We are a start-up that sells handling equipment to paint and assembly halls. Our customers now lift tall hanging frames off racks by hand with two people, so we need an overhead rail lifting manipulator that one person can run.

1. Volume is 40 a year. The first units must reach users quickly, and later changes must not scrap moulds or press tools.
2. Payload is 75 kg, tested at 125%. The frame hangs from a round bar 80 mm across, free for lifting between 380 and 500 mm either side of its middle.
3. A 50 mm stem hangs from the bar's front, its axis 60 mm ahead of the bar's. It may be touched only 0.95 to 1.15 m below the bar. The frame's centre of mass can lie 140 mm in front of the bar. Paint must not be marked.
4. Bars wait with their undersides 2.4 m above the floor and are set down at up to 3.1 m. Lift stroke is 900 mm, at 4 m/min.
5. It must serve 3 by 6 m. Benches block the short way, so that travel is powered, at 250 mm/s or more. The long way the operator walks and pushes, with no more than 60 N once rolling.
6. The operator turns the load by hand, at least 100 degrees each way. It locks at quarter turns and at steps no coarser than 20 degrees, and holds against 100 N m.
7. The load stays up if power fails or the lifting line breaks.
8. Nothing stands on the floor. Hall columns in two rows take cross beams 5.3 m long, every 3.625 m along the bay, at any height. Clear height is 5.5 m, and the dead weight may not pass 1,250 kg.
9. Supply is 400 V three-phase, 1.2 kW at most. The halls are dry, with grinding dust.
10. The maker is a sheet-metal and machining shop. Its mill takes pieces up to 1 m long, and two fitters do the assembly.

## Design

**Hooks high, crane low**

The awkward number is the bar height: 2.4 to 3.1 m, under a 5.5 m roof. The obvious layout hangs the hooks below a vertical lift. Mine instead puts the swivel at the bottom of the column and sends a post back up beside it, with the hooks at the top. The seats then lie 1,365 mm above the underside of the fork. With that underside 1.8 m above the floor, the topmost beam ends at 4.94 m. Hooks below the swivel would raise the whole crane by at least 1.15 m, to about 6.1 m, and that does not fit.

A rope or bare chain also loses. The frame's weight acts up to 0.49 m from the turning axis: 328 mm to the hook's middle, 25 mm of play in the hook and 140 mm in the frame. At test load that is 920 N x 0.49 m = 450 N m. The fork's own weight adds about 60, so I size for 510 N m. Only a rigid guide holds that upright.

**The lift**

The column is two extruded profiles, 140 x 22, closed by side plates. Inside runs a 70 x 74 extruded member with a size 25 profile rail. The member is 1,510 mm long, too long for the mill, so the rail lies on the extruded face. The short packer behind the two guide blocks is milled instead.

The column's top is needed for a load arrester, so the chain runs beside it, 205 mm from the axis and opposite the hooks. Both moments turn the same way. At test load the chain adds 164 kg x 9.81 x 0.205 = 330 N m, for 840 in all. Over blocks 380 mm apart that is 2.2 kN each, against 26.5 kN rated. I accept the extra moment because it lets me use a complete bought hoist.

Slide, fork and payload weigh about 145 kg, or 1,420 N; the hoist pulls 2,450 N. Its brake holds when power fails. A load arrester in the column's top catches the slide if the chain breaks. It is rated at 350 kg, above the 326 kg at which the hoist's clutch slips.

**Turning and holding the frame**

A 50 mm shaft of 42CrMo4 hangs from the lift plate. The housing turns round it on two 32010 taper roller bearings. Bending in the shaft is 510,000 / 12,300 mm³ = 41.5 MPa. A spring plunger drops into a plate with 24 holes, so the fork locks every 15 degrees. Rubber stops end the swing at 120 degrees each way, where the post still clears the lift plate's arm by 31 mm. The knob, lifted and given a quarter turn, keeps the pin out, so no hand stays near it while the fork turns.

The fork is welded from S235 box tube. With the test load on one hook, the 60 x 80 x 3 crossbeam sees 920 N x 436 mm / 18,400 mm³ = 22 MPa. The 65 x 60 x 3 post works harder: 400 N m sideways and 290 N m forward give 30 + 21 = 51 MPa. The hooks lie 436 mm either side of the middle and leave about 108 mm between their lip liners, enough for the 80 mm bar. The stem hangs in front of the crossbeam and clears it by at least 15 mm. A frame that is heavy in front swings its stem inward, so a padded cradle takes it about 1.05 m below the seats. Polyurethane on the hooks and acetal in the cradle keep steel off the paint.

**Two ways to travel**

Trolleys run inside slotted aluminium rails, which shelter the tracks from dust. The bridge rails are 70 x 190, and I count roughly 12 x 10⁶ mm⁴ for the section. With 2.4 kN at the middle of the 4,070 mm span, one rail sags about 4 mm.

The carriage is six sawn beams clamped between four pairs of plates. A welded frame would need straightening and could not be adjusted. Twelve long M8 screws clamp each pair, and two straight webs in the beam carry their clamping. With the lift down, a pull of about 200 N at the handle, 3.1 m below the rails, would tip an empty carriage (211 kg x 9.81 x 0.3 m / 3.1 m). Counter rollers 0.3 mm under the rails take that uplift.

For the powered way I compared a toothed belt with friction wheels. A belt needs anchors and tensioning over the full bridge. Two tractors need only the rails. A spring of about 530 N acts at twice the wheel's lever and also carries the drive, which leaves an estimated 810 N on each tyre. Driving with 300 N then needs a grip of 0.37. The 0.25 kW motor gives 1.77 N m. Through 30:1, at a guessed 70%, that is about 590 N at the tyre, so the tyre slips before the motor stalls. Speed is 1,350 / 30 rpm x 393 mm = 295 mm/s.

The bridge has no motor. KR 16 rollers guide it on one runway, and it floats 2 mm each way on the other, so a small error in the spacing does not jam it. With payload it weighs about 416 kg and carries 208 J at 1 m/s. Two 200 J buffers meet it at each end.

**Making forty**

Plates are laser-cut, tubes and bars sawn, and round pieces turned. A change then needs a new file and no tool. The extruded sections are the exception, since a change there means a new die. Welded pieces are tapped or drilled after welding where a hole must line up. The column head's pads are welded 1.5 mm wide of the column on each side and shimmed, so weld shrinkage does not pinch it. Drives, hoist, bearings, guide, switches and control gear are bought.

**Cables**

The supply comes along one runway in an enclosed conductor line, then along the rear bridge rail on two cable trolleys. A cabinet on the carriage feeds both tractors and the hoist. A coiled cord follows the chain down to the sensing grip, and a loose lead passes the swivel to the pendant.

**Assembly and service**

Steelwork and runways go up first. Slotted hanger plates set each runway 10 mm up or down and 6 mm sideways. Bridge, tractors and carriage roll in from the ends, and the stops follow at once. The column is raised from below, then the swivel, built on the bench, is screwed on from above, and the fork comes last. The guide blocks are greased through two holes in the column's side. Liners and pads unscrew.

**Check against the brief**

None of the changes asked for below is in the model that follows yet. Release waits for all of them, for the load, push, paint, lock and arrester tests, and for the proof that the bridge can hit its stops.

- Change without scrapped moulds or press tools: met for cut, sawn and turned pieces, missed for the extruded sections, where a change scraps a die. Catalogue profiles must take their place. How soon the first units ship is open, since it hangs on those extrusions and on box tube in uncommon sizes. Stock sizes must replace those tubes, with the stresses worked out again.
- 75 kg and the 125% test: to be tested. The sums above leave wide margins, but they do not cover runways, beams and welds, nor the screws between lift plate and sliding member. All of these must be worked out before release. The grip cuts out at 1.1 times payload, so it must be bridged for that test.
- Bar, stem and contact zone: met. The hooks' liners bear on the bar from 408 to 464 mm either side of its middle. The cradle and its foam guard touch from 0.99 to 1.13 m below the bar, after the frame has tilted by up to about 5 degrees. Marking of paint is to be tested.
- Heights: met. Between the limit switches the seats travel from 2.31 to 3.18 m, and at the bottom the outer lips reach 2.39 m, just under a waiting bar. Speed of 4 m/min: met, 1,400 rpm / 41.9 x 120 mm = 4.0 m/min. Stroke: missed by 20 mm. There are 900 mm between the buffers, but each switch stops the lift 10 mm early. The sliding member must be 20 mm longer, 1,530 mm, with the upper limit switch 20 mm higher.
- Area: met the long way, with 6.0 m of bridge travel. The short way is missed by 80 mm if the frame must keep its direction, since the switches leave the carriage 2.92 m; only turning the fork reaches further. The bridge rails must grow by 80 mm at the end away from the conductor line, with the stops and trip flag there moved out as far. Powered speed: met, 295 mm/s.
- Push of 60 N: to be tested. It allows only 1.5% rolling resistance, and the moving mass is the weak spot.
- Turning: met, 120 degrees and 15-degree steps. Holding 100 N m puts 970 N on the pin, about 16 MPa of bearing pressure in the index plate; the lock is to be tested.
- Power failure and broken chain: to be tested. The arrester does not back up the swivel or fork. The fork hangs on four screws under the swivel's shaft and six in the shaft's flange; all ten must be secured with thread lock.
- Column spacing: met, with three cross beams 5.3 m long, 3.625 m apart. Clear height: met, 4.94 m. Dead weight: met. My estimate is 957 kg, and a fuller count of the sections gives about 1,100, against 1,250 allowed.
- Supply: met. Travel takes 600 N x 0.295 m/s = 177 W and the lift 95 W; even at 40% efficiency that is 0.7 kW of the 1.2 kW.
- Dust: sealed bearings and wiped guide blocks, to be tested in use.
- Mill limit: met, since the milled packer is 484 mm long and the mill takes 1 m. Long pieces are sawn or laser-cut, drilled and tapped. Two fitters: to be tested; each backing beam weighs 165 kg and needs lifting gear on site.

Two faults remain in handling. With the lift raised, the emergency stop button sits about 2.05 m above the floor, which is high for a short operator. The pendant must hang 0.4 m lower, which keeps the stop between about 0.75 and 1.65 m; whether it then clears the benches has to be checked. The index knob rises to 2.39 m, beyond most people's reach, and needs a pull that ends at hand height. Until both are changed, it isn't shown that one person can run the machine. One load case is also open: running into the bridge's stops at 1 m/s with the lift down loads column, fork and trolleys far harder than lifting does, and it has still to be worked out and tested. If those parts can't bear it, the bridge needs longer, softer buffers, and runways made longer at the end away from the header beam to keep its 6 m.

design.py (build123d, millimetres) builds the pieces and their assembly, and ends with product, the parts list, where each made piece names the folder of its shop programs. Its other words: bodies: what moves as one, the first standing still; joins: how the copies of a body hold; joints: a tree, each at 0 in the pose drawn; stops: copies that meet at the end of a range; couples: gears, screws, belts and cables; springs: their two ends; cables: drawn only; order: each copy with the way it comes from, and how far; show: about six seconds of the product at work; stands: false if it is held, hung or bolted down; mounted: what a wall, door or bench holds; carries: the load of its use; yearly: how many are made in a year; spec: the ratings, loads, sizes and flows of such a product; drives: what moves each axis; tools: tool points with their payload. Part 1 of 5:

FILE: design.py
"""Overhead rail lifting manipulator: a hook fork on a swivel, under a guided hoist column that travels on a double-girder aluminium crane."""

import functools
import math

from build123d import *


# ---------------------------------------------------------------- standard parts
PITCH = {4: 0.7, 5: 0.8, 6: 1, 8: 1.25, 10: 1.5, 12: 1.75}
CLEAR = {4: 4.5, 5: 5.5, 6: 6.6, 8: 9, 10: 11, 12: 13.5}
CAP_HEAD = {4: (7, 3), 5: (8.5, 4), 6: (10, 5), 8: (13, 6), 10: (16, 8), 12: (18, 10)}  # ISO 4762: head, key
BUTTON_HEAD = {4: (7.6, 2.2, 2.5), 5: (9.5, 2.75, 3), 6: (10.5, 3.3, 4)}  # ISO 7380: head, height, key
SUNK_HEAD = {5: (11.2, 3), 6: (13.44, 4)}  # ISO 10642: head, key
HEXAGON = {5: (8, 3.5, 4.7), 6: (10, 4, 5.2), 8: (13, 5.3, 6.8), 10: (16, 6.4, 8.4), 12: (18, 7.5, 10.8)}  # ISO 4017 and 4032: across flats, head, nut
SLOT_6, SLOT_8 = (6.2, 3, 11, 9.6, 10.6), (8.2, 4.5, 18, 8.7, 12.8)  # profile slots 6 and 8: mouth, lip, width, upright depth, depth
SLOT_NUT = {6: (17, 10.6, 5, 3.2, 5.9, 0.9, 6), 8: (22, 13.5, 6.4, 4, 7.8, 1.2, 8)}  # length, width, body, side, rib width, rib, thread from the end
BEARING_PRESS, SEAT_PRESS, CLINCH_HOLE, WASHER_T = 0.03, 0.01, 6.4, 1.6
TAP_RUN_OUT = 3  # pitches drilled past a blind thread
HEAVY_WASHER, WIDE_WASHER, FLANGE_NUT = (6.4, 17, 3), (6.6, 22, 2), (26, 1.8, 12)  # DIN 7349 M6; ISO 7094 M6; DIN 6923 M12: flange, its edge, height
BUFFERS = {"Rail": (50, 75, 8, 23), "Carriage": (25, 30, 6, 12), "Lift": (25, 20, 6, 18), "Swivel": (25, 10, 6, 18)}  # diameter, height, thread, stud
P_CLIPS = {5: (11.5, 3.6, 272), 10: (13, 5.3, 285), 16: (14.5, 7, 294)}  # from the bundle to the screw; the lining's straight and its arc
CLIP_BAND, CLIP_T, CLIP_LINER, CLIP_LEGS = 12, 0.8, 1.5, 1.8
RIVET_HOLE, RIVET_HEAD, LOCK_WASHER_T = 7, 1, 1.2  # M5: blind rivet nut, serrated washer
EYELETS = {5: (5.3, 9.5, 4, 4.9, 10.5), 6: (6.4, 12, 5.6, 6.7, 13.5)}  # ring terminals: hole, ring, barrel, sleeve and its length
EYELET_T, EYELET_L = {5: 0.8, 6: 1}, {5: 17.8, 6: 26.5}
SWITCH_D, SWITCH_L, SHORT_SWITCH_L = 12, 70, 35
GLAND_D, MOTOR_GLAND_D, GLAND_THREAD, GLAND_H = 16, 20, 8, 24
VENT_D = 4  # closed tubes breathe while they are welded
TUBE_WALL, TUBE_R = 3, 6

# ---------------------------------------------------------------- crane rails
RAIL_W, RAIL_WALL, RAIL_LIP, RAIL_GAP, RAIL_CEILING = 70, 4, 8, 17, 69
RAIL_SLOT = (14, 7, 31, 20, 22)  # the T-slot on top
BRIDGE_H, BRIDGE_Y, BRIDGE_Z, BRIDGE_END = 190, 320, 2345, 520
BRIDGE_L = 4420
RUNWAY_H, RUNWAY_X, RUNWAY_Z, RUNWAY_END = 160, 345, 2590, 1020
RUNWAY_L, SPAN = 7120, 4070  # each runway is in two lengths
FISH_L, FISH_W, FISH_T, FISH_SCREWS = 200, 20, 8, (40, 80)
CAP_T, CAP_SCREW_U, CAP_SCREW_V = 6, 25, 76
STOP_L, STOP_W, STOP_H, STOP_IN, STOP_BOLT_V, STOP_BUFFER_V = 40, 61.6, 60, 35, 50, 36
CARRIAGE_STOP_L, CARRIAGE_STOP_H, CARRIAGE_STOP_V, CARRIAGE_BUFFER_U = 60, 32, 36, 14  # the cable trolleys pass under it
RAIL_NUT_L, RAIL_NUT_W, RAIL_NUT_T = 40, 30, 12
FLAG_L, FLAG_H, FLAG_T, FLAG_PITCH, FLAG_DROP, FLAG_PACKER_T = 100, 100, 4, 60, 15, 8  # the packer holds the flag clear of the tyre
LINE_W, LINE_H, LINE_TAB, LINE_SCREWS = 44, 70, 12, (-1200, 0, 1200)  # conductor line
LINE_V = CAP_SCREW_V - LINE_H - LINE_TAB
FESTOON_L, FESTOON_WHEEL, FESTOON_X, FESTOON_DROP, FESTOON_SAG = 76, 24, (-1760, -2835), 45, 320
FESTOON_BEND = 35  # the supply cable's radius at its clip and at the collector
COLLECTOR_ARM = 45
BOND_IN, TRUCK_BONDS = 85, (200, -200, -120)  # earth points on the bridge rails and along the end truck

# ---------------------------------------------------------------- steelwork: rolled beams, which the stockholder cuts, drills and paints
IPE_200, IPE_140 = (200, 100, 8.5, 5.6, 12), (140, 73, 6.9, 4.7, 7)  # EN 10365: height, width, flange, web, root radius
GIRDER_H, FLANGE_W, FLANGE_T = IPE_200[:3]
BACKING_Z, BACKING_L = 2800, RUNWAY_L + 230
HEADER_END, HEADER_L, HEADER_Y = 1420, 5300, (BACKING_L - FLANGE_W) / 2  # it ends at the splice to the hall's next bay
BEARER_Y, BEARER_BOLT = (0, -HEADER_Y), 20  # the bearers span the bay like the header, over the backing beams' middle and far end
GIRDER_BOLT, SPLICE_PITCH = 28, (70, 50)
# Each hanger plate is set between nuts on two bolts: 10 up or down to level the runway, and 6 to either side in its slots to line it up
HANGER_L, HANGER_W, HANGER_T, HANGER_BOLT_X, HANGER_SLOT = 244, 75, 10, 70, (64, 98)
HANGERS_IN = (265, 2165, RUNWAY_L / 2 - 250)  # from each end of a runway
CLIP_L, CLIP_W, CLIP_H, CLIP_NOSE, CLIP_HEEL = 70, 40, 25, 38, 10
CLAMP_BAR_L, CLAMP_BAR_T = 2 * (HANGER_BOLT_X + CLIP_L - CLIP_NOSE), 16  # at 40 N m on its bolts each clip pinches the flange with 8 kN
TRUCK_L, TRUCK_W, TRUCK_H, TRUCK_T, TRUCK_SCREWS = 720, 100, 50, 10, (35, 80)

# ---------------------------------------------------------------- trolleys
BLADE_L, BLADE_T, BLADE_V = 200, 12, (12, 62)
TONGUE_X, TONGUE_V, LUG_HOLE_V, LUG_HOLE_X, DRAW_HOLE_X = (-62, 70), -42, -24, 17, 48
WHEEL_D, WHEEL_W, WHEEL_U, WHEEL_SHOULDER, WHEEL_EYE, WHEEL_BARB = 60, 17, 12, 3, 27, 0.3
WHEEL_BEARING = (12, 32, 10)  # 6201
AXLE_D, AXLE_PRESS, AXLE_L, AXLE_V = 15, 0.04, 57, RAIL_LIP + WHEEL_D / 2
AXLE_IN, GUIDE_IN = 50, 14  # from the blade's end
CIRCLIP_GROOVE, CIRCLIP_SLOT = 11.5, 1.1  # DIN 471, 12 x 1
GUIDE_D, GUIDE_W, GUIDE_STUD, GUIDE_SHANK = 16, 11, 16, 8  # KR 16: its stud is plain 6 h7 next to the roller, then M6
COUNTER_X, COUNTER_V = 54, -WHEEL_BEARING[1] / 2 - 0.3  # rollers under the bridge rails take the carriage's uplift
STRIKER_W, STRIKER_T, STRIKER_SCREWS = 50, 6, (41, 54)

# ---------------------------------------------------------------- carriage
DECK_Z = 2100  # heights count from the underside of the raised fork
PLATE_L, PLATE_W, PLATE_T, PLATE_X = 246, 168, 10, 300
BEAM_W, BEAM_H, BEAM_SLOT, BEAM_OFFSET, SIDE_BEAM_Y = 80, 110, 20, 64, 312
BEAM_CELL, BEAM_WEB = (48, 78), 3.2  # two straight webs bear the clamp screws, which are tightened to 10 N m
BEAM_Z, BEAM_TOP = DECK_Z + PLATE_T, DECK_Z + PLATE_T + BEAM_H
OUTER_X, INNER_X = PLATE_X + BEAM_OFFSET, PLATE_X - BEAM_OFFSET
OUTER_L, SIDE_L, INNER_L = 744, 2 * OUTER_X - BEAM_W, 2 * SIDE_BEAM_Y - BEAM_W
STRADDLE = BEAM_W / 2 + 9  # from a beam's middle to its clamp screws
CLAMP_SCREWS = [(s * BEAM_OFFSET + t * STRADDLE, row * STRADDLE) for s in (-1, 1) for t in (-1, 1) for row in (-1, 1, 2)]
LOCATING_SCREWS = [(0, -BEAM_SLOT), *((s * (BEAM_OFFSET + BEAM_SLOT), STRADDLE) for s in (-1, 1))]  # from above, into the slots
WINDOWS = ((56, 0), (42, 1.5 * STRADDLE))
LUG_L, LUG_T, LUG_H = 68, 12, 107
DRAWBAR_W, DRAWBAR_T = 22, 6

# ---------------------------------------------------------------- tractors, about the drive wheel's axis
TRACTOR_X, TRACTOR_DROP = -555, 62
TYRE_D, TYRE_W, HUB_D = 125, 70, 95
TRACTOR_BLADE_L, LEG_X, LEG_V, LEG_HOLE_X = 300, (64, 120), -48, 105
SIDE_PLATE_L, SIDE_PLATE_Z, SIDE_PLATE_T, FRAME_GAP = 176, (-72, 40), 15, 84
SHAFT_BEARING, BEARING_EYE = (20, 42, 12), 36  # 6004
BAR_W, BAR_H, BAR_SCREW = 20, 30, 8
BAR_NOTCH, SPRING_HOLE, DOWEL_D, DOWEL_L = (26, 16), 12, 4, 20  # the notch lets the frame follow 3 mm of tyre wear
BAR_X, BAR_Z = (SIDE_PLATE_L - BAR_W) / 2, (SIDE_PLATE_Z[0] + BAR_H / 2, SIDE_PLATE_Z[1] - BAR_H / 2)
PIVOT_D, PIVOT_PLAY, PIVOT_Z = 12, 0.05, BAR_Z[1] + BAR_SCREW
SLEEVE_D, SLEEVE_WALL, SLEEVE_L = 16, 1.5, (FRAME_GAP - BLADE_T) / 2 - 0.5
SPRING_WIRE, SPRING_D, SPRING_COILS, SPRING_FREE, SPRING_FITTED, SPRING_SEAT_T = 3.5, 20, 9, 64, 50, 4  # 530 N: it carries the drive and leaves 810 N on the tyre
GEAR_PCD, SPACER_D, SPACER_WALL, GEAR_SPACER_L, CHEEK_SPACER_L = 75, 14, 3.5, 20, 45
GEAR_PLATE_L, GEAR_PLATE_T, CHEEK_L, CHEEK_T, CHEEK_Z = 156, 8, 176, 5, (-48, 68)
CHEEK_HOLES = [(80 * k, 60) for k in (-1, 0, 1)]
SPACERS = [(s * 62, z) for z in (-16, -39) for s in (-1, 1)]  # beside the gearbox, where a key reaches them from outside
# The gearbox rides on the shaft alone; its plate is a torque arm, on two spacers in soft bushes
TORQUE_PINS, TORQUE_PIN_L, BUSH_D, BUSH_SQUEEZE = SPACERS[:2], GEAR_SPACER_L + GEAR_PLATE_T + 2, 20, 0.5
TRAVEL_SWITCH, SWITCH_GAP = (45, 52), 2.5  # the gap to the flag is set with the tractor in the middle of its side play
COLLAR_D, GEAR_SHAFT_D, KEY_W, KEY_L, KEY_DEPTH = 26, 18, 6, 32, 3.5  # DIN 6885 keys
CASE_L, CASE_W, CASE_Z, WORM_Z, WORM_D, WORM_RATIO, MOTOR_FACE = 100, 70, (-50, 72), 40, 18, 30, 70
CASE_Y = FRAME_GAP / 2 + SIDE_PLATE_T + GEAR_SPACER_L + GEAR_PLATE_T + CASE_W / 2
SHAFT_SEAT, SHAFT_END = FRAME_GAP / 2 + SHAFT_BEARING[2], CASE_Y + CASE_W / 2 - 2
MOTOR_D, MOTOR_L, MOTOR_FLANGE, MOTOR_NECK, COWL_L, COWL_R = 120, 180, 90, 30, 56, 20  # IEC 63 B14
TOW_L, TOW_W, TOW_T, TOW_SCREW, TOW_CLIP = 64, 84, 5, 18, (-36, 15)
TOW_CLIP_TURN = -30  # the clip lies aslant, so that the cable has room to bend past the pressure bar

# ---------------------------------------------------------------- column and its head
COLUMN_W, COLUMN_T, COLUMN_Y, COLUMN_SLOT, COLUMN_PORT = 140, 22, 73, 35, 51
FOOT_Z, FOOT_T, COLUMN_L = 612, 15, 1930
COLUMN_Z, COLUMN_MID = FOOT_Z + FOOT_T, COLUMN_Y - COLUMN_T / 2
COLUMN_TOP, COLUMN_CAP_T = COLUMN_Z + COLUMN_L, 8
SKIN_T, SKIN_SCREWS = 2, [33 + 290 * k for k in range(7)]
GUIDE_PLATE_T, GUIDE_PLATE_L, GUIDE_SCREWS = 15, 488, [24 + 110 * k for k in range(5)]
HEAD_W, HEAD_H, HEAD_L, HEAD_STUB_L, TUBE_CAP_T = 70, 80, 800, 65, 3
PAD_T, PAD_Z, PAD_H = 10, 2105, 235
PAD_SHIM_T = 1.5  # the pads are welded wide of the column; shims chosen to suit fill the gaps
PAD_SCREWS = [(-COLUMN_SLOT, 12), (COLUMN_SLOT, 12), (0, 45), (0, 90), *((k * COLUMN_SLOT, 220) for k in (-1, 0, 1))]
HANGING_SCREWS = [(s * COLUMN_PORT, PAD_SCREWS[-1][1]) for s in (-1, 1)]  # into solid metal: the column cannot slip down its slots
LEAD_CLIPS = [(36, z) for z in (640, 960, 1280)]
HEAD_Y = COLUMN_Y + PAD_SHIM_T + PAD_T + HEAD_W / 2
BRACE_W, BRACE_H, BRACE_L, BRACE_X = 40, 75, 300, 120
GUSSET_T, HEAD_GUSSET = 6, (62, 85)
TIE_L, TIE_SCREW_Y, HOIST_SCREW_Y = 120, 62, 45

# ---------------------------------------------------------------- sliding member and its guides
AXIS_X, STROKE, HEADROOM = -25, 900, 30
SLIDE_X, SLIDE_Y, SLIDE_L, SLIDE_PORT = 70, 74, 1510, 17
TRACK_W, TRACK_H, TRACK_L, TRACK_Z, TRACK_PITCH, TRACK_HOLES, TRACK_SINK = 23, 22, 1400, 1300, 60, 24, 9  # size 25 profile rail
BLOCK_W, BLOCK_L, BLOCK_H, BLOCK_SCREWS, BLOCK_THREAD, BLOCK_ROWS = 48, 84, 40, 35, 8, (53, 433)
NIPPLE_Z, NIPPLE_THREAD, NIPPLE_KNEE, GREASE_HOLE = 30, 5.5, 8, 18  # DIN 71412 C, M6
PACKER_W, PACKER_T, PACKER_L = 55, COLUMN_W / 2 - AXIS_X - SLIDE_X / 2 - BLOCK_H, 484
STRIP_W, STRIP_T = 10, 6
CATCH_T, CATCH_EDGE, CATCH_TONGUE, CATCH_BUFFER = 12, 86, 92, 80
LIFT_SWITCH_Y, LIFT_SWITCH_Z = 33, (518, 1410)  # each trips 10 before its buffer
ARRESTER_D, ARRESTER_W, ARRESTER_SCREWS, ARRESTER_THREAD = 130, 90, 50, 20

# ---------------------------------------------------------------- lift plate and swivel, about the swivel's axis
LIFT_Z, LIFT_T, LIFT_R, LIFT_ARM = 470, 25, 95, ((100, 81), (205, 48))
SLIDE_Z = LIFT_Z + LIFT_T
CLEAT_W, CLEAT_H, CLEAT_T, CLEAT_L, CLEAT_FOOT, CLEAT_UP = 40, 70, 6, 60, 25, 55
CHAIN_X = 180
ANCHOR_W, ANCHOR_T, ANCHOR_HOLE, LINK_W, LINK_T, LINK_L = 44, 10, 30, 30, 10, 160
REST_D, REST_X, REST_H = 25, 77, FOOT_Z - HEADROOM - BUFFERS["Lift"][1] - SLIDE_Z
PILOT_D, PILOT_H, RECESS_H, SINK_D, SINK_H = 70, 4, 5, 14, 14
SHAFT_FLANGE_D, SHAFT_FLANGE_T, SHAFT_PCD = 128, 16, 104
SWIVEL_SINK_D, SWIVEL_SINK_H = 18, 11  # the finished swivel is screwed on from above
TAPER = (50, 80, 20, 15.5)  # 32010: bore, outside, width, outer ring
SEAL_D, SEAL_H = 60, 8  # 60 x 80 x 8
END_PLATE_D, END_PLATE_T, END_PCD, BEARING_SHIM = 64, 10, 30, (40, 50, 1)
HOUSING_Z, HOUSING_H, HOUSING_D, HOUSING_BORE = 238, 192, 90, 72
RIM_D, RIM_PCD, LOW_RIM_T, TOP_RIM_Z, TOP_RIM_T = 148, 130, 20, 166, 10
SEATS = (44, 160)  # the bearings' shoulders above the housing's foot
SHAFT_TIP = SEATS[0] - TAPER[2] + BEARING_SHIM[2]
INDEX_D, INDEX_T, INDEX_R, INDEX_HOLES, INDEX_HOLE_D, INDEX_PIN, INDEX_LIFT = 230, 8, 103, 24, 10.5, 10, 10
PLUNGER_D, PLUNGER_PITCH, PLUNGER_H, PLUNGER_NECK, PLUNGER_EAR, KNOB_D, KNOB_H = 20, 1.5, 35, 14, 17, 18, 36
PLUNGER_NOSE, PLUNGER_COLLAR, PLUNGER_FLATS, PLUNGER_RELIEF, RELIEF_W = (18, 72), (24, 8), 19, 17.7, 3  # the nose guides the pin down to the index plate
PIN_L, PIN_OUT, PIN_PLAY, PIN_THREAD = 45, 8, 0.1, 10
# Lifted and given a quarter turn, the knob rests with its tongue in the neck's shallow slot and keeps the pin out
KNOB_TONGUE, NECK_SLOT_W, NECK_SLOTS = (4.6, 9.5), 5, (10, 1)
INDEX_WIRE, INDEX_SPRING_D, INDEX_COILS, INDEX_FREE, INDEX_FITTED = 0.9, 8, 14, 40, 30  # 13 N in, 27 N out
PIN_TOP = PIN_L - PIN_OUT - PLUNGER_NOSE[1]
PEG_D, PEG_H, PEG_R, PEG_ANGLE = 16, 42, 82, 235
STOP_LUG_W, STOP_LUG_T, STOP_LUG_H, STOP_LUG_DROP = 25, 20, 44, 31
SWING = 120  # each stop lies on an index hole, with the post 31 off the lift plate's arm and 40 off the column

# ---------------------------------------------------------------- fork, about the swivel's axis
COLLAR_T = 20
ARM_W, ARM_H, ARM_END, ARM_PLATE_T = 40, 200, 27, 8
ARM_Z = HOUSING_Z - COLLAR_T - ARM_H
POST_X, POST_Y, POST_FRONT, POST_L = 65, 60, -210, 1380
POST_BACK = POST_FRONT + POST_X
CROSS_W, CROSS_H, CROSS_L, CROSS_BACK, CROSS_Z = 60, 80, 930, -267, 1273
CROSS_FRONT = CROSS_BACK - CROSS_W
WING_X, WING_Y, WING_Z, RIB_X, RIB_Z, TOE, SWEEP_R = 110, 170, 1295, 112, 148, 15, 220
COLLAR_RIB, COLLAR_RIB_X, HOOK_GUSSET = (31, 75), 20, (54, 68)
HOOK_W, HOOK_T, HOOK_R, HOOK_Y, HOOK_SEAT_X = 60, 6, 8, 436, -328
HOOK_FLATS, HOOK_BENDS = (88, 104, 88), (70, 90)
LINER_L, LINER_T, LINER_SCREWS = 100, 6, ((-25, -17), (-25, 17))
LIP_LINER_L, LIP_SCREWS = 84, ((-22, 0), (22, 0))
STUB_L, STUB_Z = 75, 272
CRADLE_H, CRADLE_Z, CRADLE_FLATS, CRADLE_BENDS = 120, 316, (66, 84, 66), (55, 55)
CUSHION_W, CUSHION_T, CUSHION_PITCH, PAD_WEAR = 66, 10, 38, 1.5
GUARD_W, GUARD_H, GUARD_R, CLAMP_GUARD_L = 26, 20, 8, 50
BUMPER_WALL, BUMPER_H, BUMPER_FLOOR, BUMPER_R, POCKET_R = 14, 44, ARM_Z, 12, 5.5
SIGN_H, SIGN_T = 94, 1.5
CLAMP_PAD_H, CLAMP_PAD_T, CLAMP_L, CLAMP_W, CLAMP_H, CLAMP_SCREW = 66, 10, 59, 29, 21, 20  # DIN 3015 tube clamps
HANDLE_D, HANDLE_WALL, HANDLE_Z, HANDLE_FLATS, HANDLE_BEND, HANDLE_R = 28, 2.5, 60, (195, 225), 68, 56
LANYARD_AT = 125
HANDLE_X = ARM_END + ARM_PLATE_T + CLAMP_PAD_T + CLAMP_H
HOLSTER_L, HOLSTER_T, HOLSTER_FLATS, HOLSTER_ALONG = 216, 2, (26, 60, 54), 68
PENDANT_L, PENDANT_W, PENDANT_H, PENDANT_SCREWS, PENDANT_OFFSET, PENDANT_GLAND = 180, 42, 34, 120, 8, 26
BUTTONS, BUTTON_FIRST, BUTTON_PITCH = 5, -35, 26  # up, down, left, right and, lowest, reset

# ---------------------------------------------------------------- hoist, about its middle
HOIST_X, HOIST_Z, HOIST_FRONT, HOIST_BACK = 265, 1820, -25, 70
HOIST_FRAME = (137, -210, 210, 55, 85)  # half width, bottom, top, corner width, corner height
HOOD = ((HOIST_FRONT, (116, -183, 180, 38, 72)), (-112, (112, -181, 160, 36, 80)), (-118, (92, -181, 156, 26, 45)), (-296, (90, -178, 75, 12, 22)))
HOIST_PLATE_Y, EAR_W, EAR_H, EAR_T, EAR_SCREW, EAR_SCREW_Z = (-58, 92), 90, 68, 8, 25, 2050
EAR_SHIM_H, EAR_SHIM_T = 34, 1  # the ears are welded wide of the hoist's lug
CHAIN_LEAD, HOIST_RATIOS = 120, (6.5, 6.45)  # five pockets of 4 x 12 chain; the gear stages
CHAIN_R = CHAIN_LEAD / (2 * math.pi)
HOIST_PINIONS = (7.5, 8.25)  # pitch radii
WHEEL_AT = (CHAIN_X + CHAIN_R - HOIST_X, -60)
LAYSHAFT_AT = (WHEEL_AT[0] + HOIST_PINIONS[1] * (1 + HOIST_RATIOS[1]), WHEEL_AT[1])
ROTOR_AT = (LAYSHAFT_AT[0], LAYSHAFT_AT[1] + HOIST_PINIONS[0] * (1 + HOIST_RATIOS[0]))
GRIP_D, GRIP_Z, GRIP_L, GRIP_OFFSET, STEM_D, PANEL_L, PANEL_W = 64, 820, 270, 14, 22, 45, 35
COIL_R, COIL_OUT, COIL_TURNS = 27, 230, 22

# ---------------------------------------------------------------- cabinet
CABINET_X, CABINET_W, CABINET_L, CABINET_H, CABINET_T, CABINET_LIP = -235, 196, 372, 146, 2, 18
CABINET_Z, CABINET_SCREW_X, COVER_T = BEAM_TOP + HEAD_H + RIVET_HEAD, 75, 1
EARTH_STUD, EARTH_LANE_Z, HARNESS_X = (55, 60), 18, 100
RIVET_NUTS = (CABINET_X - CABINET_SCREW_X, CABINET_X + CABINET_SCREW_X, HARNESS_X)
CABINET_FLATS = (CABINET_LIP, CABINET_H - 4 * CABINET_T, CABINET_L - 4 * CABINET_T, CABINET_H - 4 * CABINET_T, CABINET_LIP)
COVER_FLATS = (CABINET_H - 2, CABINET_W, CABINET_H - 2)
COVER_SCREW_Y, DIN_L, DIN_SCREW_Y, DIN_H = CABINET_L / 2 - 14, 324, 60, 7.5  # EN 60715 rail, 35 x 7.5
MOTOR_GLANDS = {"front motor": (-70, -1, 110), "rear motor": (-70, 1, 110)}  # x, wall, z
GLANDS = {"supply": (-70, 1, 35), "hoist power": (70, 1, 35), "hoist control": (70, 1, 75),
          "left switch": (-70, -1, 70), "right switch": (-70, -1, 35), "earth": (70, -1, 35)}
ISOLATOR_Z, ISOLATOR_D = 115, 22
DEVICES = {"Terminal block": (30, 50, 42), "Circuit breaker": (45, 90, 76), "Contactor": (45, 77, 86), "Safety relay": (23, 100, 114),
           "Control terminal block": (32, 70, 56), "Power supply": (32, 90, 100), "Inverter": (68, 112, 120)}  # along the rail, across it, high

# ---------------------------------------------------------------- travels
BRIDGE_START, FAR_X, BAY_Y = BRIDGE_END - BRIDGE_L, RUNWAY_X - SPAN, RUNWAY_END - RUNWAY_L / 2
STOP_REACH, CARRIAGE_REACH = STOP_L / 2 + BUFFERS["Rail"][1] + STRIKER_T, CARRIAGE_STOP_L / 2 + BUFFERS["Carriage"][1] + STRIKER_T
BRIDGE_RANGE = [BAY_Y + s * (RUNWAY_L / 2 - STOP_IN - STOP_REACH - BRIDGE_Y - BLADE_L / 2) for s in (-1, 1)]
TRAVEL, TRAVEL_END, SWITCH_LEAD = 3000, BRIDGE_END - STOP_IN - CARRIAGE_REACH - PLATE_X - BLADE_L / 2, 40
TRACTOR_STOP_X = TRACTOR_X - TRACTOR_BLADE_L / 2 + TRAVEL_END - TRAVEL - CARRIAGE_REACH
FLAG_X = [TRACTOR_X + TRAVEL_END - TRAVEL / 2 + s * (TRAVEL / 2 + TRAVEL_SWITCH[0] - SWITCH_LEAD + FLAG_L / 2) for s in (-1, 1)]

X, Y, Z = Vector(1, 0, 0), Vector(0, 1, 0), Vector(0, 0, 1)
BOTH = (-1, 1)
ABOVE, BELOW = (Align.CENTER, Align.CENTER, Align.MIN), (Align.CENTER, Align.CENTER, Align.MAX)
CUT = Mode.SUBTRACT


# ================================================================ shared features
def facing(at, z, x=None):
    """A place whose z axis points along z."""
    return Location(Plane(origin=at, z_dir=z, x_dir=x))


def polar(radius, angle, z=0):
    return Vector(radius * math.cos(math.radians(angle)), radius * math.sin(math.radians(angle)), z)


def corners(x, y):
    return [(s * x, t * y) for s in BOTH for t in BOTH]


def mirrored(half):
    """The closed outline of a right half."""
    return [*half, *((-u, v) for u, v in reversed(half))]


def quartered(quarter):
    return mirrored([*((u, -v) for u, v in reversed(quarter)), *quarter])


def slot_points(slot):
    mouth, lip, width, upright, depth = slot
    return mirrored([(-mouth / 2, 0), (-mouth / 2, lip), (-width / 2, lip), (-width / 2, upright), (depth - upright - width / 2, depth)])


def slotted(width, height, slot, places, edge=1.5):
    """A profile's outline, with T-slots along its bottom, right, top and left face."""
    outline = []
    for (c, s), (long, out), row in zip(((1, 0), (0, 1), (-1, 0), (0, -1)), ((width, height), (height, width)) * 2, places):
        face = [(edge - long / 2, 0), *((at + u, v) for at in row for u, v in slot_points(slot)), (long / 2 - edge, 0)]
        outline += [(u * c - (v - out / 2) * s, u * s + (v - out / 2) * c) for u, v in face]
    return outline


@functools.cache
def blind_thread(d, depth):
    """The room of a blind tapped hole, down from z = 0."""
    core, floor = (d - PITCH[d]) / 2, depth + TAP_RUN_OUT * PITCH[d]
    return turned([(0, 0), (d / 2, 0), (d / 2, -depth), (core, -depth), (core, -floor), (0, -floor - 0.6 * core)])


def turned(profile):
    with BuildPart() as piece:
        with BuildSketch(Plane.XZ):
            Polygon(*profile, align=None)
        revolve(axis=Axis.Z)
    return piece.part


def ring(bore, outside, length):
    with BuildPart() as piece:
        Cylinder(outside / 2, length, align=ABOVE)
        Cylinder(bore / 2, length, align=ABOVE, mode=CUT)
    return piece.part


def extruded(section, length):
    outline, *cells = section
    with BuildPart() as profile:
        with BuildSketch():
            Polygon(*outline, align=None)
            for cell in cells:
                Polygon(*cell, align=None, mode=CUT)
        extrude(amount=length, dir=Z)
    return profile.part


def box_tube(width, height, wall, length):
    with BuildPart() as tube:
        with BuildSketch():
            RectangleRounded(width, height, TUBE_R)
            RectangleRounded(width - 2 * wall, height - 2 * wall, TUBE_R - wall, mode=CUT)
        extrude(amount=length)
        with Locations(facing((0, height / 2, length / 2), Y)):
            Hole(VENT_D / 2, wall)
    return tube.part


def plate(length, width, thickness, holes=(), middle=(0, 0), radius=3):
    """A rectangular plate on z = 0; holes: (diameter, places)."""
    with BuildPart() as piece:
        with BuildSketch():
            with Locations(middle):
                RectangleRounded(length, width, radius) if radius else Rectangle(length, width)
            for d, places in holes:
                with Locations(*places):
                    Circle(d / 2, mode=CUT)
        extrude(amount=thickness)
    return piece.part


def gusset(along, down, toe=6, notch=8, radius=None):
    """A corner gusset, notched to clear the seam; its free edge is straight or hollow."""
    with BuildPart() as piece:
        with BuildSketch():
            with BuildLine():
                Polyline((toe, down), (0, down), (0, notch), (notch, 0), (along, 0), (along, toe))
                RadiusArc((along, toe), (toe, down), radius) if radius else Line((along, toe), (toe, down))
            make_face()
        extrude(amount=GUSSET_T, dir=Z)
    return piece.part


def strap(pitch, width, thickness, screw):
    with BuildPart() as piece:
        with BuildSketch():
            SlotCenterToCenter(pitch, width)
            with GridLocations(pitch, 1, 2, 1):
                Circle(CLEAR[screw] / 2, mode=CUT)
        extrude(amount=thickness)
    return piece.part


def folds(flats, bends, thickness, radius, side):
    """Along one side of a folded strip: where each bend starts, its angle, and the middle and length of the flat after it."""
    mid = len(flats) // 2
    at = Rot(0, 0, 90 - 90 * side) * Pos(flats[mid] / 2, 0, 0)
    for angle, length in zip(bends[::side][mid:], flats[::side][mid + 1:]):
        middle = at * Pos(0, 0, radius + thickness) * Rot(0, -angle, 0) * Pos(length / 2, 0, -radius - thickness)
        yield at, angle, middle, length
        at = middle * Pos(length / 2, 0, 0)


def folded(flats, bends, width, thickness, radius):
    """A strip whose middle flat lies on z = 0 along x, folded upward at both ends."""
    with BuildPart() as strip:
        Box(flats[len(flats) // 2], width, thickness, align=ABOVE)
        for side in BOTH:
            for start, angle, middle, length in folds(flats, bends, thickness, radius, side):
                with BuildSketch(Plane(start * Pos(0, 0, thickness / 2) * Rot(0, 90, 0))):
                    Rectangle(thickness, width)
                revolve(axis=Axis((start * Pos(0, 0, radius + thickness)).position, -Plane(start).y_dir), revolution_arc=angle)
                with Locations(middle):
                    Box(length, width, thickness, align=ABOVE)
    return strip.part


# ================================================================ standard parts
def hexagon(flats, height):
    with BuildPart() as head:
        with BuildSketch():
            RegularPolygon(flats / 2, 6, major_radius=False)
        extrude(amount=height)
        add(turned([(0, 0), (flats / 2, 0), (0.6 * flats, 0.08 * flats), (0.6 * flats, height - 0.08 * flats), (flats / 2, height), (0, height)]), mode=Mode.INTERSECT)
    return head.part


@functools.cache
def make_screw(standard, d, length):
    with BuildPart() as screw:
        Cylinder(d / 2, length, align=BELOW)
        chamfer(screw.edges().group_by(Axis.Z)[0], 0.5)
        top = key = None
        if standard == "ISO4762":
            (head, key), top = CAP_HEAD[d], d
            Cylinder(head / 2, top, align=ABOVE)
            chamfer(screw.edges().group_by(Axis.Z)[-1], d / 10)
        elif standard == "ISO7380":
            head, top, key = BUTTON_HEAD[d]
            with BuildSketch(Plane.XZ):
                with BuildLine():
                    Polyline((0.6 * key, top), (0, top), (0, 0), (head / 2, 0), (head / 2, 0.2 * top))
                    RadiusArc((head / 2, 0.2 * top), (0.6 * key, top), -0.6 * head)
                make_face()
            revolve(axis=Axis.Z)
        elif standard == "ISO10642":
            (head, key), top = SUNK_HEAD[d], 0
            Cone(d / 2, head / 2, (head - d) / 2, align=BELOW)
        elif standard == "ISO4017":
            add(hexagon(*HEXAGON[d][:2]))
        if key:
            with BuildSketch(Plane.XY.offset(top)):
                RegularPolygon(key / 2, 6, major_radius=False)
            extrude(amount=-0.62 * key, mode=CUT)
    return screw.part


@functools.cache
def make_nut(d, locking=False, height=None):
    flats, height = HEXAGON[d][0], height or HEXAGON[d][2]
    with BuildPart() as nut:
        add(hexagon(flats, height))
        if locking:
            with Locations((0, 0, height)):
                Cone(0.47 * flats, 0.4 * flats, 0.3 * d, align=ABOVE)
        Hole(d / 2)
    return nut.part


def make_flange_nut():
    flange, edge, height = FLANGE_NUT
    flats = HEXAGON[12][0]
    with BuildPart() as nut:
        add(hexagon(flats, height))
        add(turned([(0, 0), (flange / 2, 0), (flange / 2, edge), (flats / 2 - 1, 2 * edge), (0, 2 * edge)]))
        Hole(6)
    return nut.part


def make_dowel():
    with BuildPart() as dowel:
        Cylinder((DOWEL_D + SEAT_PRESS) / 2, DOWEL_L, align=ABOVE)  # m6
        chamfer(dowel.edges().filter_by(GeomType.CIRCLE), 0.4)
    return dowel.part


def make_grease_nipple():
    with BuildPart() as nipple:
        Cylinder(3, NIPPLE_THREAD, align=BELOW)
        add(hexagon(9, 12.5), rotation=(0, 0, 30))
        with Locations(facing((0, 0, NIPPLE_KNEE), X)):
            add(turned([(0, 0), (2.45, 0), (2.45, 7.3), (3.25, 8.3), (3.25, 9.4), (1.6, 12), (0, 12)]))
    return nipple.part


@functools.cache
def make_slot_nut(d):
    length, width, body, side, neck, rib, end = SLOT_NUT[d]
    with BuildPart() as nut:
        with BuildSketch(Plane.YZ.offset(-end)):
            Polygon(*mirrored([(width / 2 - body + side, -body), (width / 2, -side), (width / 2, 0), (neck / 2, 0), (neck / 2, rib)]), align=None)
        extrude(amount=length)
        with Locations((length - end - 2.3, 0, 0.3 - body)):
            Sphere(1.5)  # the sprung ball
        Hole(d / 2)
    return nut.part


def make_clinch_nut():
    return turned([(2.5, -0.9), (CLINCH_HOLE / 2, -0.9), (CLINCH_HOLE / 2, 0), (4.35, 0), (4.35, 2), (2.5, 2)])


def make_rivet_nut():
    """As set: its neck has swollen into the hole."""
    return turned([(5, 0), (5, RIVET_HEAD), (2.8, RIVET_HEAD), (2.8, -6.5), (2.5, -6.5), (2.5, -12), (RIVET_HOLE / 2, -12), (RIVET_HOLE / 2, 0)])


def make_earth_stud():
    return turned([(0, 0), (2.5, 0), (2.5, 11.4), (1.9, 12), (0, 12)])


def make_earth_terminal(d):
    hole, outside, barrel, sleeve, length = EYELETS[d]
    with BuildPart() as eyelet:
        with BuildSketch():
            Circle(outside / 2)
            Rectangle(EYELET_L[d] - length + 1, 0.85 * barrel, align=(Align.MIN, Align.CENTER))
            Circle(hole / 2, mode=CUT)
        extrude(amount=EYELET_T[d])
        with Locations(facing((EYELET_L[d], 0, barrel / 2), -X)):
            add(ring(barrel + 0.06, sleeve, length))
    return eyelet.part


def make_ball_bearing(bore, outside, width):
    step = 0.32 * (outside - bore)
    with BuildPart() as bearing:
        add(ring(bore, outside, width))
        with Locations((0, 0, 0), (0, 0, width - 0.3)):
            add(ring(bore + step, outside - step, 0.3), mode=CUT)  # the seals lie back
    return bearing.part


def make_inner_ring(bore, outside, width):
    return ring(bore, bore + 0.32 * (outside - bore), width)


def make_outer_ring(bore, outside, width):
    with BuildPart() as outer:
        add(make_ball_bearing(bore, outside, width))
        Hole((bore + 0.32 * (outside - bore) + 0.1) / 2)
    return outer.part


def make_circlip():
    inner = CIRCLIP_GROOVE / 2
    with BuildPart() as clip:
        with BuildSketch():
            with Locations((0, 0.36)):
                Circle(inner + 1.44)
            with Locations((0, -inner)):
                Rectangle(10, 6.6)
            Circle(inner + 3.3, mode=Mode.INTERSECT)
            Circle(inner, mode=CUT)
            Rectangle(3.3, 12, align=(Align.CENTER, Align.MAX), mode=CUT)
            with Locations((-3.3, -6.5), (3.3, -6.5)):
                Circle(0.85, mode=CUT)
        extrude(amount=1)
    return clip.part


def make_buffer(d, height, stud, length):
    with BuildPart() as buffer:
        Cone(d / 2, 0.42 * d, height, align=ABOVE)
        fillet(buffer.edges().group_by(Axis.Z)[-1], 0.06 * d)
        Cylinder(stud / 2, length, align=BELOW)
    return buffer.part


def buffer_thread(kind):
    return blind_thread(BUFFERS[kind][2], BUFFERS[kind][3] + 2)


def make_proximity_switch(length):
    with BuildPart() as switch:
        Cylinder(SWITCH_D / 2, length, align=ABOVE)
        chamfer(switch.edges().filter_by(GeomType.CIRCLE), 0.6)
    return switch.part


def make_key():
    with BuildPart() as key:
        with BuildSketch():
            SlotOverall(KEY_L, KEY_W)
        extrude(amount=KEY_W)
    return key.part


def make_eye_bolt():
    with BuildPart() as bolt:  # DIN 580, M12
        Cylinder(6, 20.5, align=BELOW)
        Cylinder(15, 10, align=ABOVE)
        with Locations(facing((0, 0, 27.5), Y, Z)):
            Torus(21, 6)
    return bolt.part


def make_clip_band(d):
    """A P-clip's band: the bundle runs along y."""
    reach, r, b = P_CLIPS[d][0], d / 2 + CLIP_LINER + CLIP_T / 2, 1.5 + CLIP_T / 2
    loop, leg, end = r + CLIP_T / 2, CLIP_LEGS - CLIP_T / 2, reach + 6
    fall = math.degrees(math.asin((loop - leg - b) / (r + b)))
    knee = polar(r + b, fall).X
    with BuildPart() as band:
        with BuildLine(Plane.XZ) as path:
            Line((end, CLIP_T / 2), (0, CLIP_T / 2))
            CenterArc((0, loop), r, -90, -270 - fall)
            CenterArc((knee, leg + b), b, 180 - fall, 90 + fall)
            Line((knee, leg), (end, leg))
        with BuildSketch(Plane((end, 0, CLIP_T / 2), Y, -X)):
            Rectangle(CLIP_BAND, CLIP_T)
        sweep(path=path.line)
        with Locations((reach, 0)):
            Cylinder(2.65, 10, mode=CUT)
        fillet(band.edges().filter_by(Axis.Z).group_by(Axis.X)[-1], 0.4 * CLIP_BAND)
    return band.part


def make_clip_liner(d):
    with BuildPart() as liner:
        with BuildSketch(Plane.YZ) as channel:
            with Locations((0, CLIP_LINER / 2)):
                Rectangle(CLIP_BAND + 2.4, CLIP_LINER + 2 * CLIP_T)
            with Locations((0, CLIP_T / 2)):
                Rectangle(CLIP_BAND + 0.1, CLIP_T + 0.1, mode=CUT)
            with Locations((0, -0.5)):
                Rectangle(CLIP_BAND - 4, 1.2, mode=CUT)
        extrude(amount=P_CLIPS[d][1])
        revolve(channel.sketch, axis=Axis((0, 0, d / 2 + CLIP_LINER + CLIP_T), Y), revolution_arc=P_CLIPS[d][2])
        split(bisect_by=Plane.XY)
    return liner.part


def make_gland(d):
    with BuildPart() as gland:
        Cylinder(d / 2, GLAND_THREAD, align=BELOW)
        Cylinder(d / 2 + 1, GLAND_H, align=ABOVE)
        fillet(gland.edges().group_by(Axis.Z)[-1], 3)
        add(hexagon(d + 4, 5))
        with Locations((0, 0, 9)):
            add(hexagon(d + 4, 10))
        Hole(0.325 * d)
    return gland.part


def make_gland_nut(d):
    with BuildPart() as nut:
        add(hexagon(d + 6, 5))
        Hole(d / 2)
    return nut.part


# ================================================================ steelwork and hangers
HEADER_BOLTS = [(HEADER_Y + x, y) for x, y in corners(GIRDER_BOLT, GIRDER_BOLT)]  # along and across a backing beam
BEARER_BOLTS = [(at + x, y) for at in BEARER_Y for x, y in corners(BEARER_BOLT, GIRDER_BOLT)]


def rolled_beam(section, length):
    """Along x, about its middle."""
    height, width, flange, web, root = section
    with BuildPart() as beam:
        with BuildSketch(Plane.YZ) as outline:
            Polygon(*quartered([(web / 2, height / 2 - flange), (width / 2, height / 2 - flange), (width / 2, height / 2)]), align=None)
            fillet(outline.vertices().filter_by_position(Axis.X, -web, web), root)
        extrude(amount=length / 2, both=True)
    return beam.part


def make_backing_beam():
    with BuildPart() as beam:
        add(rolled_beam(IPE_200, BACKING_L))
        for d, bolts, side in ((12, HEADER_BOLTS, -1), (10, BEARER_BOLTS, 1)):
            with Locations(*((x, y, side * GIRDER_H / 2) for x, y in bolts)):
                Hole(CLEAR[d] / 2, FLANGE_T)
    return beam.part


def make_header_beam():
    with BuildPart() as beam:
        with Locations((HEADER_END - HEADER_L / 2, 0)):
            add(rolled_beam(IPE_200, HEADER_L))
        with Locations(*((at + x, y, GIRDER_H / 2) for at in (RUNWAY_X, FAR_X) for x, y in corners(GIRDER_BOLT, GIRDER_BOLT))):
            Hole(CLEAR[12] / 2, FLANGE_T)
        with Locations(facing((HEADER_END - 2 * SPLICE_PITCH[0], 0, 0), Y, X)):
            with GridLocations(*SPLICE_PITCH, 4, 3):
                Hole(CLEAR[12] / 2, FLANGE_T)  # for the next bay
    return beam.part


def make_bearer_beam():
    with BuildPart() as beam:
        with Locations((HEADER_END - HEADER_L / 2, 0)):
            add(rolled_beam(IPE_140, HEADER_L))
        with Locations(*((at + x, y, -IPE_140[0] / 2) for at in (RUNWAY_X, FAR_X) for x, y in corners(GIRDER_BOLT, BEARER_BOLT))):
            Hole(CLEAR[10] / 2, FLANGE_T)
    return beam.part


def make_hanger_plate():
    with BuildPart() as piece:
        add(plate(HANGER_L, HANGER_W, HANGER_T, [(CLEAR[12], [(0, 0)])]))
        with BuildSketch():
            with GridLocations(sum(HANGER_SLOT), 1, 2, 1):
                SlotCenterToCenter(HANGER_SLOT[1] - HANGER_SLOT[0], CLEAR[12])
        extrude(amount=HANGER_T, mode=CUT)
    return piece.part


def make_clamp_bar():
    return plate(CLAMP_BAR_L, CLIP_W, CLAMP_BAR_T, [(12, [(s * HANGER_BOLT_X, 0) for s in BOTH])], radius=0)


def make_girder_clip():
    """A lever: its nose lies on the flange, its heel on the clamp bar, and the bolt pulls between them."""
    with BuildPart() as clip:
        with Locations((CLIP_L / 2 - CLIP_NOSE, 0)):
            Box(CLIP_L, CLIP_W, CLIP_H, align=ABOVE)
            with Locations((-CLIP_HEEL, 0)):
                Box(CLIP_L, CLIP_W, FLANGE_T, align=ABOVE, mode=CUT)
        Hole(CLEAR[12] / 2)
    return clip.part


def make_rail_nut():
    return plate(RAIL_NUT_L, RAIL_NUT_W, RAIL_NUT_T, [(12, [(0, 0)])], radius=0)


# ================================================================ crane rails, along z
def rail_section(height):
    """A closed upper cell under a T-slot, and an open channel whose lips carry the wheels."""
    side, inner = RAIL_W / 2, RAIL_W / 2 - RAIL_WALL
    grooves = [point for v in (9, height - 14) for point in ((side, v), (side - 1.2, v + 1), (side - 1.2, v + 3), (side, v + 4))]
    top_slot = [(-u, height - v) for u, v in slot_points(RAIL_SLOT)[:5]]
    outline = mirrored([(inner, RAIL_CEILING), (inner, RAIL_LIP), (RAIL_GAP / 2, RAIL_LIP), (RAIL_GAP / 2, 0), (side - 2, 0), (side, 2),
                        *grooves, (side, height - 2), (side - 2, height), *top_slot])
    port, roof = CAP_SCREW_U - 6.5, height - RAIL_SLOT[-1] - RAIL_WALL
    cell = mirrored([(port, RAIL_CEILING + RAIL_WALL), (port, CAP_SCREW_V + 6.5), (inner, CAP_SCREW_V + 6.5), (inner, height - 6), (20, height - 6), (20, roof)])
    return outline, cell


def crane_rail(height, length, stops, side_screws):
    """side_screws: (side, z), tapped into the solid band above the channel."""
    with BuildPart() as rail:
        add(extruded(rail_section(height), length))
        with Locations(*(facing((s * CAP_SCREW_U, CAP_SCREW_V, z), way) for s in BOTH for z, way in ((0, -Z), (length, Z)))):
            add(blind_thread(6, 16), mode=CUT)
        with Locations(*(facing((0, STOP_BOLT_V, z), X) for z in stops)):
            Cylinder(CLEAR[10] / 2, RAIL_W, mode=CUT)
        for side, z in side_screws:
            with Locations(facing((side * RAIL_W / 2, CAP_SCREW_V, z), side * X)):
                add(blind_thread(6, 10), mode=CUT)
    return rail.part


def make_runway_rail():
    """Both ends are alike: each takes a stop or the fishplates."""
    length = RUNWAY_L / 2
    joints = [(side, length / 2 + end * (length / 2 - z)) for side, end in corners(1, 1) for z in FISH_SCREWS]
    return crane_rail(RUNWAY_H, length, (STOP_IN, length - STOP_IN), [*joints, *((1, length / 2 + z) for z in LINE_SCREWS)])


FISH_HOLES = [(s * x, 0) for s in BOTH for x in FISH_SCREWS]


def make_fishplate():
    return plate(FISH_L, FISH_W, FISH_T, [(CLEAR[6], FISH_HOLES)], radius=0)


BRIDGE_STOPS = (TRACTOR_STOP_X - BRIDGE_START, BRIDGE_L - STOP_IN)


def make_front_bridge_rail():
    flags = [(1, x + s * FLAG_PITCH / 2 - BRIDGE_START) for x in FLAG_X for s in BOTH]
    return crane_rail(BRIDGE_H, BRIDGE_L, BRIDGE_STOPS, [*flags, (1, BOND_IN)])


def make_rear_bridge_rail():
    return crane_rail(BRIDGE_H, BRIDGE_L, BRIDGE_STOPS, [(-1, BOND_IN)])


def rail_cap(height):
    return plate(RAIL_W, height, CAP_T, [(CLEAR[6], [(s * CAP_SCREW_U, CAP_SCREW_V) for s in BOTH])], (0, height / 2))


def make_runway_cap():
    return rail_cap(RUNWAY_H)


def make_bridge_cap():
    return rail_cap(BRIDGE_H)


def make_stop_block():
    with BuildPart() as block:
        with Locations((0, 0, AXLE_V)):
            Box(STOP_L, STOP_W, STOP_H)
        with Locations(facing((0, 0, STOP_BOLT_V), Y)):
            Hole(CLEAR[10] / 2)
        with Locations(facing((STOP_L / 2, 0, STOP_BUFFER_V), X)):
            add(buffer_thread("Rail"), mode=CUT)
    return block.part


CARRIAGE_BUFFERS = [facing((CARRIAGE_STOP_L / 2, s * CARRIAGE_BUFFER_U, STOP_BOLT_V), X) for s in BOTH]
FLAG_HOLES = [(s * FLAG_PITCH / 2, CAP_SCREW_V) for s in BOTH]


def make_carriage_stop():
    with BuildPart() as block:
        with Locations((0, 0, CARRIAGE_STOP_V)):
            Box(CARRIAGE_STOP_L, STOP_W, CARRIAGE_STOP_H, align=ABOVE)
        with Locations(facing((0, 0, STOP_BOLT_V), Y)):
            Hole(CLEAR[10] / 2)
        with Locations(*CARRIAGE_BUFFERS):
            add(buffer_thread("Carriage"), mode=CUT)
    return block.part


def make_trip_flag():
    return plate(FLAG_L, FLAG_H, FLAG_T, [(CLEAR[6], FLAG_HOLES)], (0, FLAG_H / 2 - FLAG_DROP))


def make_flag_packer():
    return plate(FLAG_L, FISH_W, FLAG_PACKER_T, [(CLEAR[6], FLAG_HOLES)], (0, CAP_SCREW_V), 0)


def angle_bar(width, height, wall, length):
    with BuildPart() as bar:
        with BuildSketch(Plane.YZ):
            Polygon((0, 0), (width, 0), (width, wall), (wall, wall), (wall, height), (0, height), align=None)
        extrude(amount=length / 2, both=True)
    return bar.part


def make_end_truck():
    with BuildPart() as truck:
        add(angle_bar(TRUCK_W, TRUCK_H, TRUCK_T, TRUCK_L))
        with Locations(*((s * BRIDGE_Y, y) for s in BOTH for y in TRUCK_SCREWS)):
            Hole(CLEAR[12] / 2)
        with Locations(*(facing((at + x, 0, RUNWAY_Z + LUG_HOLE_V - BRIDGE_Z - BRIDGE_H), -Y) for at, x in corners(BRIDGE_Y, LUG_HOLE_X))):
            Hole(5, TRUCK_T)
        with Locations(*(facing((x, 0, TRUCK_H / 2), -Y) for x in TRUCK_BONDS)):
            Hole(3, TRUCK_T)
    return truck.part


LINE_HANGERS = [s * RUNWAY_L / 4 + z for s in BOTH for z in LINE_SCREWS]


def make_conductor_line():
    with BuildPart() as line:
        with BuildSketch():
            Rectangle(LINE_W, LINE_H, align=Align.MIN)
            with Locations((LINE_W / 2, LINE_H / 2)):
                Rectangle(LINE_W - 6, LINE_H - 6, mode=CUT)
                Rectangle(12, LINE_H, align=(Align.CENTER, Align.MAX), mode=CUT)
        extrude(amount=RUNWAY_L / 2 - 100, both=True)
        with BuildSketch(Plane.YZ):
            with Locations(*((LINE_H + LINE_TAB, z) for z in LINE_HANGERS)):
                Rectangle(2 * LINE_TAB, 50)
                SlotCenterToCenter(14, CLEAR[6], rotation=90, mode=CUT)
        extrude(amount=4)
        with Locations(facing((LINE_W, LINE_H / 2, 300 - RUNWAY_L / 2), X, Z)):
            Box(140, LINE_H, 50, align=ABOVE)  # feed box for the hall's switched and fused supply
            Cylinder(12, 75, align=ABOVE)
    return line.part

def make_collector():
    rise = RUNWAY_Z + LINE_V - BRIDGE_Z - BRIDGE_H + 3
    with BuildPart() as collector:
        add(plate(COLLECTOR_ARM + 35, 60, TRUCK_T, [(CLEAR[12], [(-COLLECTOR_ARM, 0)])], (-COLLECTOR_ARM / 2, 0)))
        Box(8, 50, rise, align=ABOVE)
        with Locations((0, 0, rise)):
            Box(LINE_W - 8, 110, 50, align=ABOVE)  # carbon shoes
        with Locations((-5, 15, TRUCK_T)):
            Box(44, 80, 34, align=ABOVE)  # terminal box
    return collector.part


def make_festoon_trolley():
    with BuildPart() as trolley:
        Box(FESTOON_L, RAIL_GAP - 0.4, RAIL_LIP + FESTOON_WHEEL + 1, align=ABOVE)
        Box(30, RAIL_GAP - 0.4, FESTOON_DROP + 12, align=BELOW)
        with Locations((0, 0, -0.3)):
            Box(FESTOON_L, 30, 4, align=BELOW)  # keeper under the rail
        with Locations(*(facing((s * 22, 0, RAIL_LIP + FESTOON_WHEEL / 2), Y) for s in BOTH)):
            Cylinder(FESTOON_WHEEL / 2, 54)
        with Locations(facing((0, 0, -FESTOON_DROP), X)):
            Hole(5.5)
    return trolley.part


# ================================================================ trolleys: x along the rail, y up from its underside
def blade(length, tongue_x, tongue_v, holes):
    with BuildPart() as piece:
        with BuildSketch() as outline:
            with Locations((0, sum(BLADE_V) / 2)):
                Rectangle(length, BLADE_V[1] - BLADE_V[0])
            with Locations((tongue_x[0], tongue_v)):
                Rectangle(tongue_x[1] - tongue_x[0], BLADE_V[0] - tongue_v, align=Align.MIN)
            fillet(outline.vertices(), 5)
            for d, places in [(AXLE_D, [(s * (length / 2 - AXLE_IN), AXLE_V) for s in BOTH]), *holes]:
                with Locations(*places):
                    Circle(d / 2, mode=CUT)
        extrude(amount=BLADE_T)
        with Locations(*(facing((s * (length / 2 - GUIDE_IN), BLADE_V[0], BLADE_T / 2), -Y) for s in BOTH)):
            add(blind_thread(6, GUIDE_STUD + 2), mode=CUT)  # reamed 6 H7 as deep as the roller's plain shank
        with Locations(*(facing((s * length / 2, v, BLADE_T / 2), s * X) for s in BOTH for v in STRIKER_SCREWS)):
            add(blind_thread(5, 12), mode=CUT)
    return piece.part


def make_trolley_body():
    holes = [(CLEAR[10], [(s * LUG_HOLE_X, LUG_HOLE_V) for s in BOTH]), (8, [(-DRAW_HOLE_X, LUG_HOLE_V)]), (AXLE_D, [(COUNTER_X, COUNTER_V)])]
    return blade(BLADE_L, TONGUE_X, TONGUE_V, holes)


def make_striker_plate():
    with BuildPart() as striker:
        add(plate(STRIKER_W, BLADE_V[1] - BLADE_V[0], STRIKER_T, middle=(0, sum(BLADE_V) / 2)))
        with Locations(*((0, v, STRIKER_T) for v in STRIKER_SCREWS)):
            CounterSinkHole(CLEAR[5] / 2, SUNK_HEAD[5][0] / 2, counter_sink_angle=90)
    return striker.part


def make_tractor_body():
    with BuildPart() as piece:
        add(blade(TRACTOR_BLADE_L, LEG_X, LEG_V, [(PIVOT_D, [(BAR_X, PIVOT_Z - TRACTOR_DROP)]), (8, [(LEG_HOLE_X, LUG_HOLE_V)])]))
        with Locations(facing((-BAR_X, BLADE_V[0], BLADE_T / 2), -Y)):
            add(blind_thread(8, 22), mode=CUT)  # the spring's screw
    return piece.part


def axle_profile():
    """One half, from its end to the middle."""
    seat, body, shoulder = WHEEL_BEARING[0] / 2 - 0.005, (AXLE_D + AXLE_PRESS) / 2, WHEEL_U + WHEEL_SHOULDER
    return [(seat - 0.5, AXLE_L / 2), (seat, AXLE_L / 2 - 0.5), (seat, shoulder), (body - 0.4, shoulder), (body, shoulder - 1), (body, 0)]


def make_axle():
    with BuildPart() as axle:
        add(turned([(0, AXLE_L / 2), *axle_profile(), (0, 0)]))
        with Locations((0, 0, WHEEL_U + WHEEL_SHOULDER + WHEEL_BEARING[2])):
            add(ring(CIRCLIP_GROOVE, AXLE_D, CIRCLIP_SLOT), mode=CUT)
        mirror(about=Plane.XY)
    return axle.part


def wheel_profiles():
    """Tread and bore, from the open side; the bearing snaps in behind a barb."""
    r, seat, face = WHEEL_D / 2, WHEEL_BEARING[1] / 2 - 0.04, WHEEL_SHOULDER + WHEEL_BEARING[2]
    return ([(r - 1, WHEEL_W), (r, WHEEL_W - 1), (r, 0)],
            [(seat + 0.5, WHEEL_W), (seat - WHEEL_BARB, face + 1.5), (seat - WHEEL_BARB, face + 0.6), (seat, face + 0.1),
             (seat, WHEEL_SHOULDER), (WHEEL_EYE / 2, WHEEL_SHOULDER), (WHEEL_EYE / 2, 0)])


def make_trolley_wheel():
    tread, bore = wheel_profiles()
    return turned([*tread, *reversed(bore)])


def make_guide_roller():
    with BuildPart() as roller:
        Cylinder(3, GUIDE_STUD, align=BELOW)
        Cylinder(6, 0.6, align=ABOVE)
        with Locations((0, 0, 0.6)):
            Cylinder(GUIDE_D / 2, GUIDE_W, align=ABOVE)
        with BuildSketch(Plane.XY.offset(GUIDE_W + 0.6)):
            RegularPolygon(2, 6, major_radius=False)
        extrude(amount=-3, mode=CUT)
    return roller.part


# ================================================================ carriage
def beam_section():
    wide, high = (-BEAM_SLOT, BEAM_SLOT), (BEAM_SLOT - BEAM_H / 2, BEAM_H / 2 - BEAM_SLOT)
    u, v, skin = BEAM_CELL[0] / 2, BEAM_CELL[1] / 2, 2.5
    cell = quartered([(u, v), (7.5, v), (7.5, BEAM_H / 2 - skin)])
    flanks = [[(s * x, y) for x, y in ((u + BEAM_WEB, -22), (BEAM_W / 2 - skin, -22), (BEAM_W / 2 - skin, 22), (u + BEAM_WEB, 22))][::s] for s in BOTH]
    pockets = [[(x + s, y + t) for s, t in quartered([(3, 3)])] for x, y in corners(BEAM_W / 2 - 6, BEAM_H / 2 - 6)]
    return slotted(BEAM_W, BEAM_H, SLOT_8, (wide, high, wide, high), 2), cell, *flanks, *pockets


def make_outer_beam():
    return extruded(beam_section(), OUTER_L)


def make_inner_beam():
    return extruded(beam_section(), INNER_L)


def make_side_beam():
    return extruded(beam_section(), SIDE_L)


def make_beam_cap():
    with BuildPart() as cap:
        add(plate(BEAM_W, BEAM_H, 4))
        Box(BEAM_CELL[0] + 0.08, BEAM_CELL[1] + 0.08, 10, align=BELOW)  # over its crush ribs
        Box(BEAM_CELL[0] - 5, BEAM_CELL[1] - 5, 10, align=BELOW, mode=CUT)
    return cap.part


def clamp_plate(screw_hole, screws):
    windows = [(d, [(s * BEAM_OFFSET, y) for s in BOTH]) for d, y in WINDOWS]
    return plate(PLATE_L, PLATE_W, PLATE_T, [(screw_hole, screws), *windows], (0, STRADDLE / 2), 6)


def make_lower_clamp_plate():
    return clamp_plate(8, CLAMP_SCREWS)


def make_upper_clamp_plate():
    return clamp_plate(CLEAR[8], CLAMP_SCREWS + LOCATING_SCREWS)


def make_trolley_lug():
    hole = BRIDGE_Z + LUG_HOLE_V - BEAM_TOP - PLATE_T
    return plate(LUG_L, LUG_H, LUG_T, [(10, [(s * LUG_HOLE_X, hole) for s in BOTH])], (0, LUG_H / 2), 2)
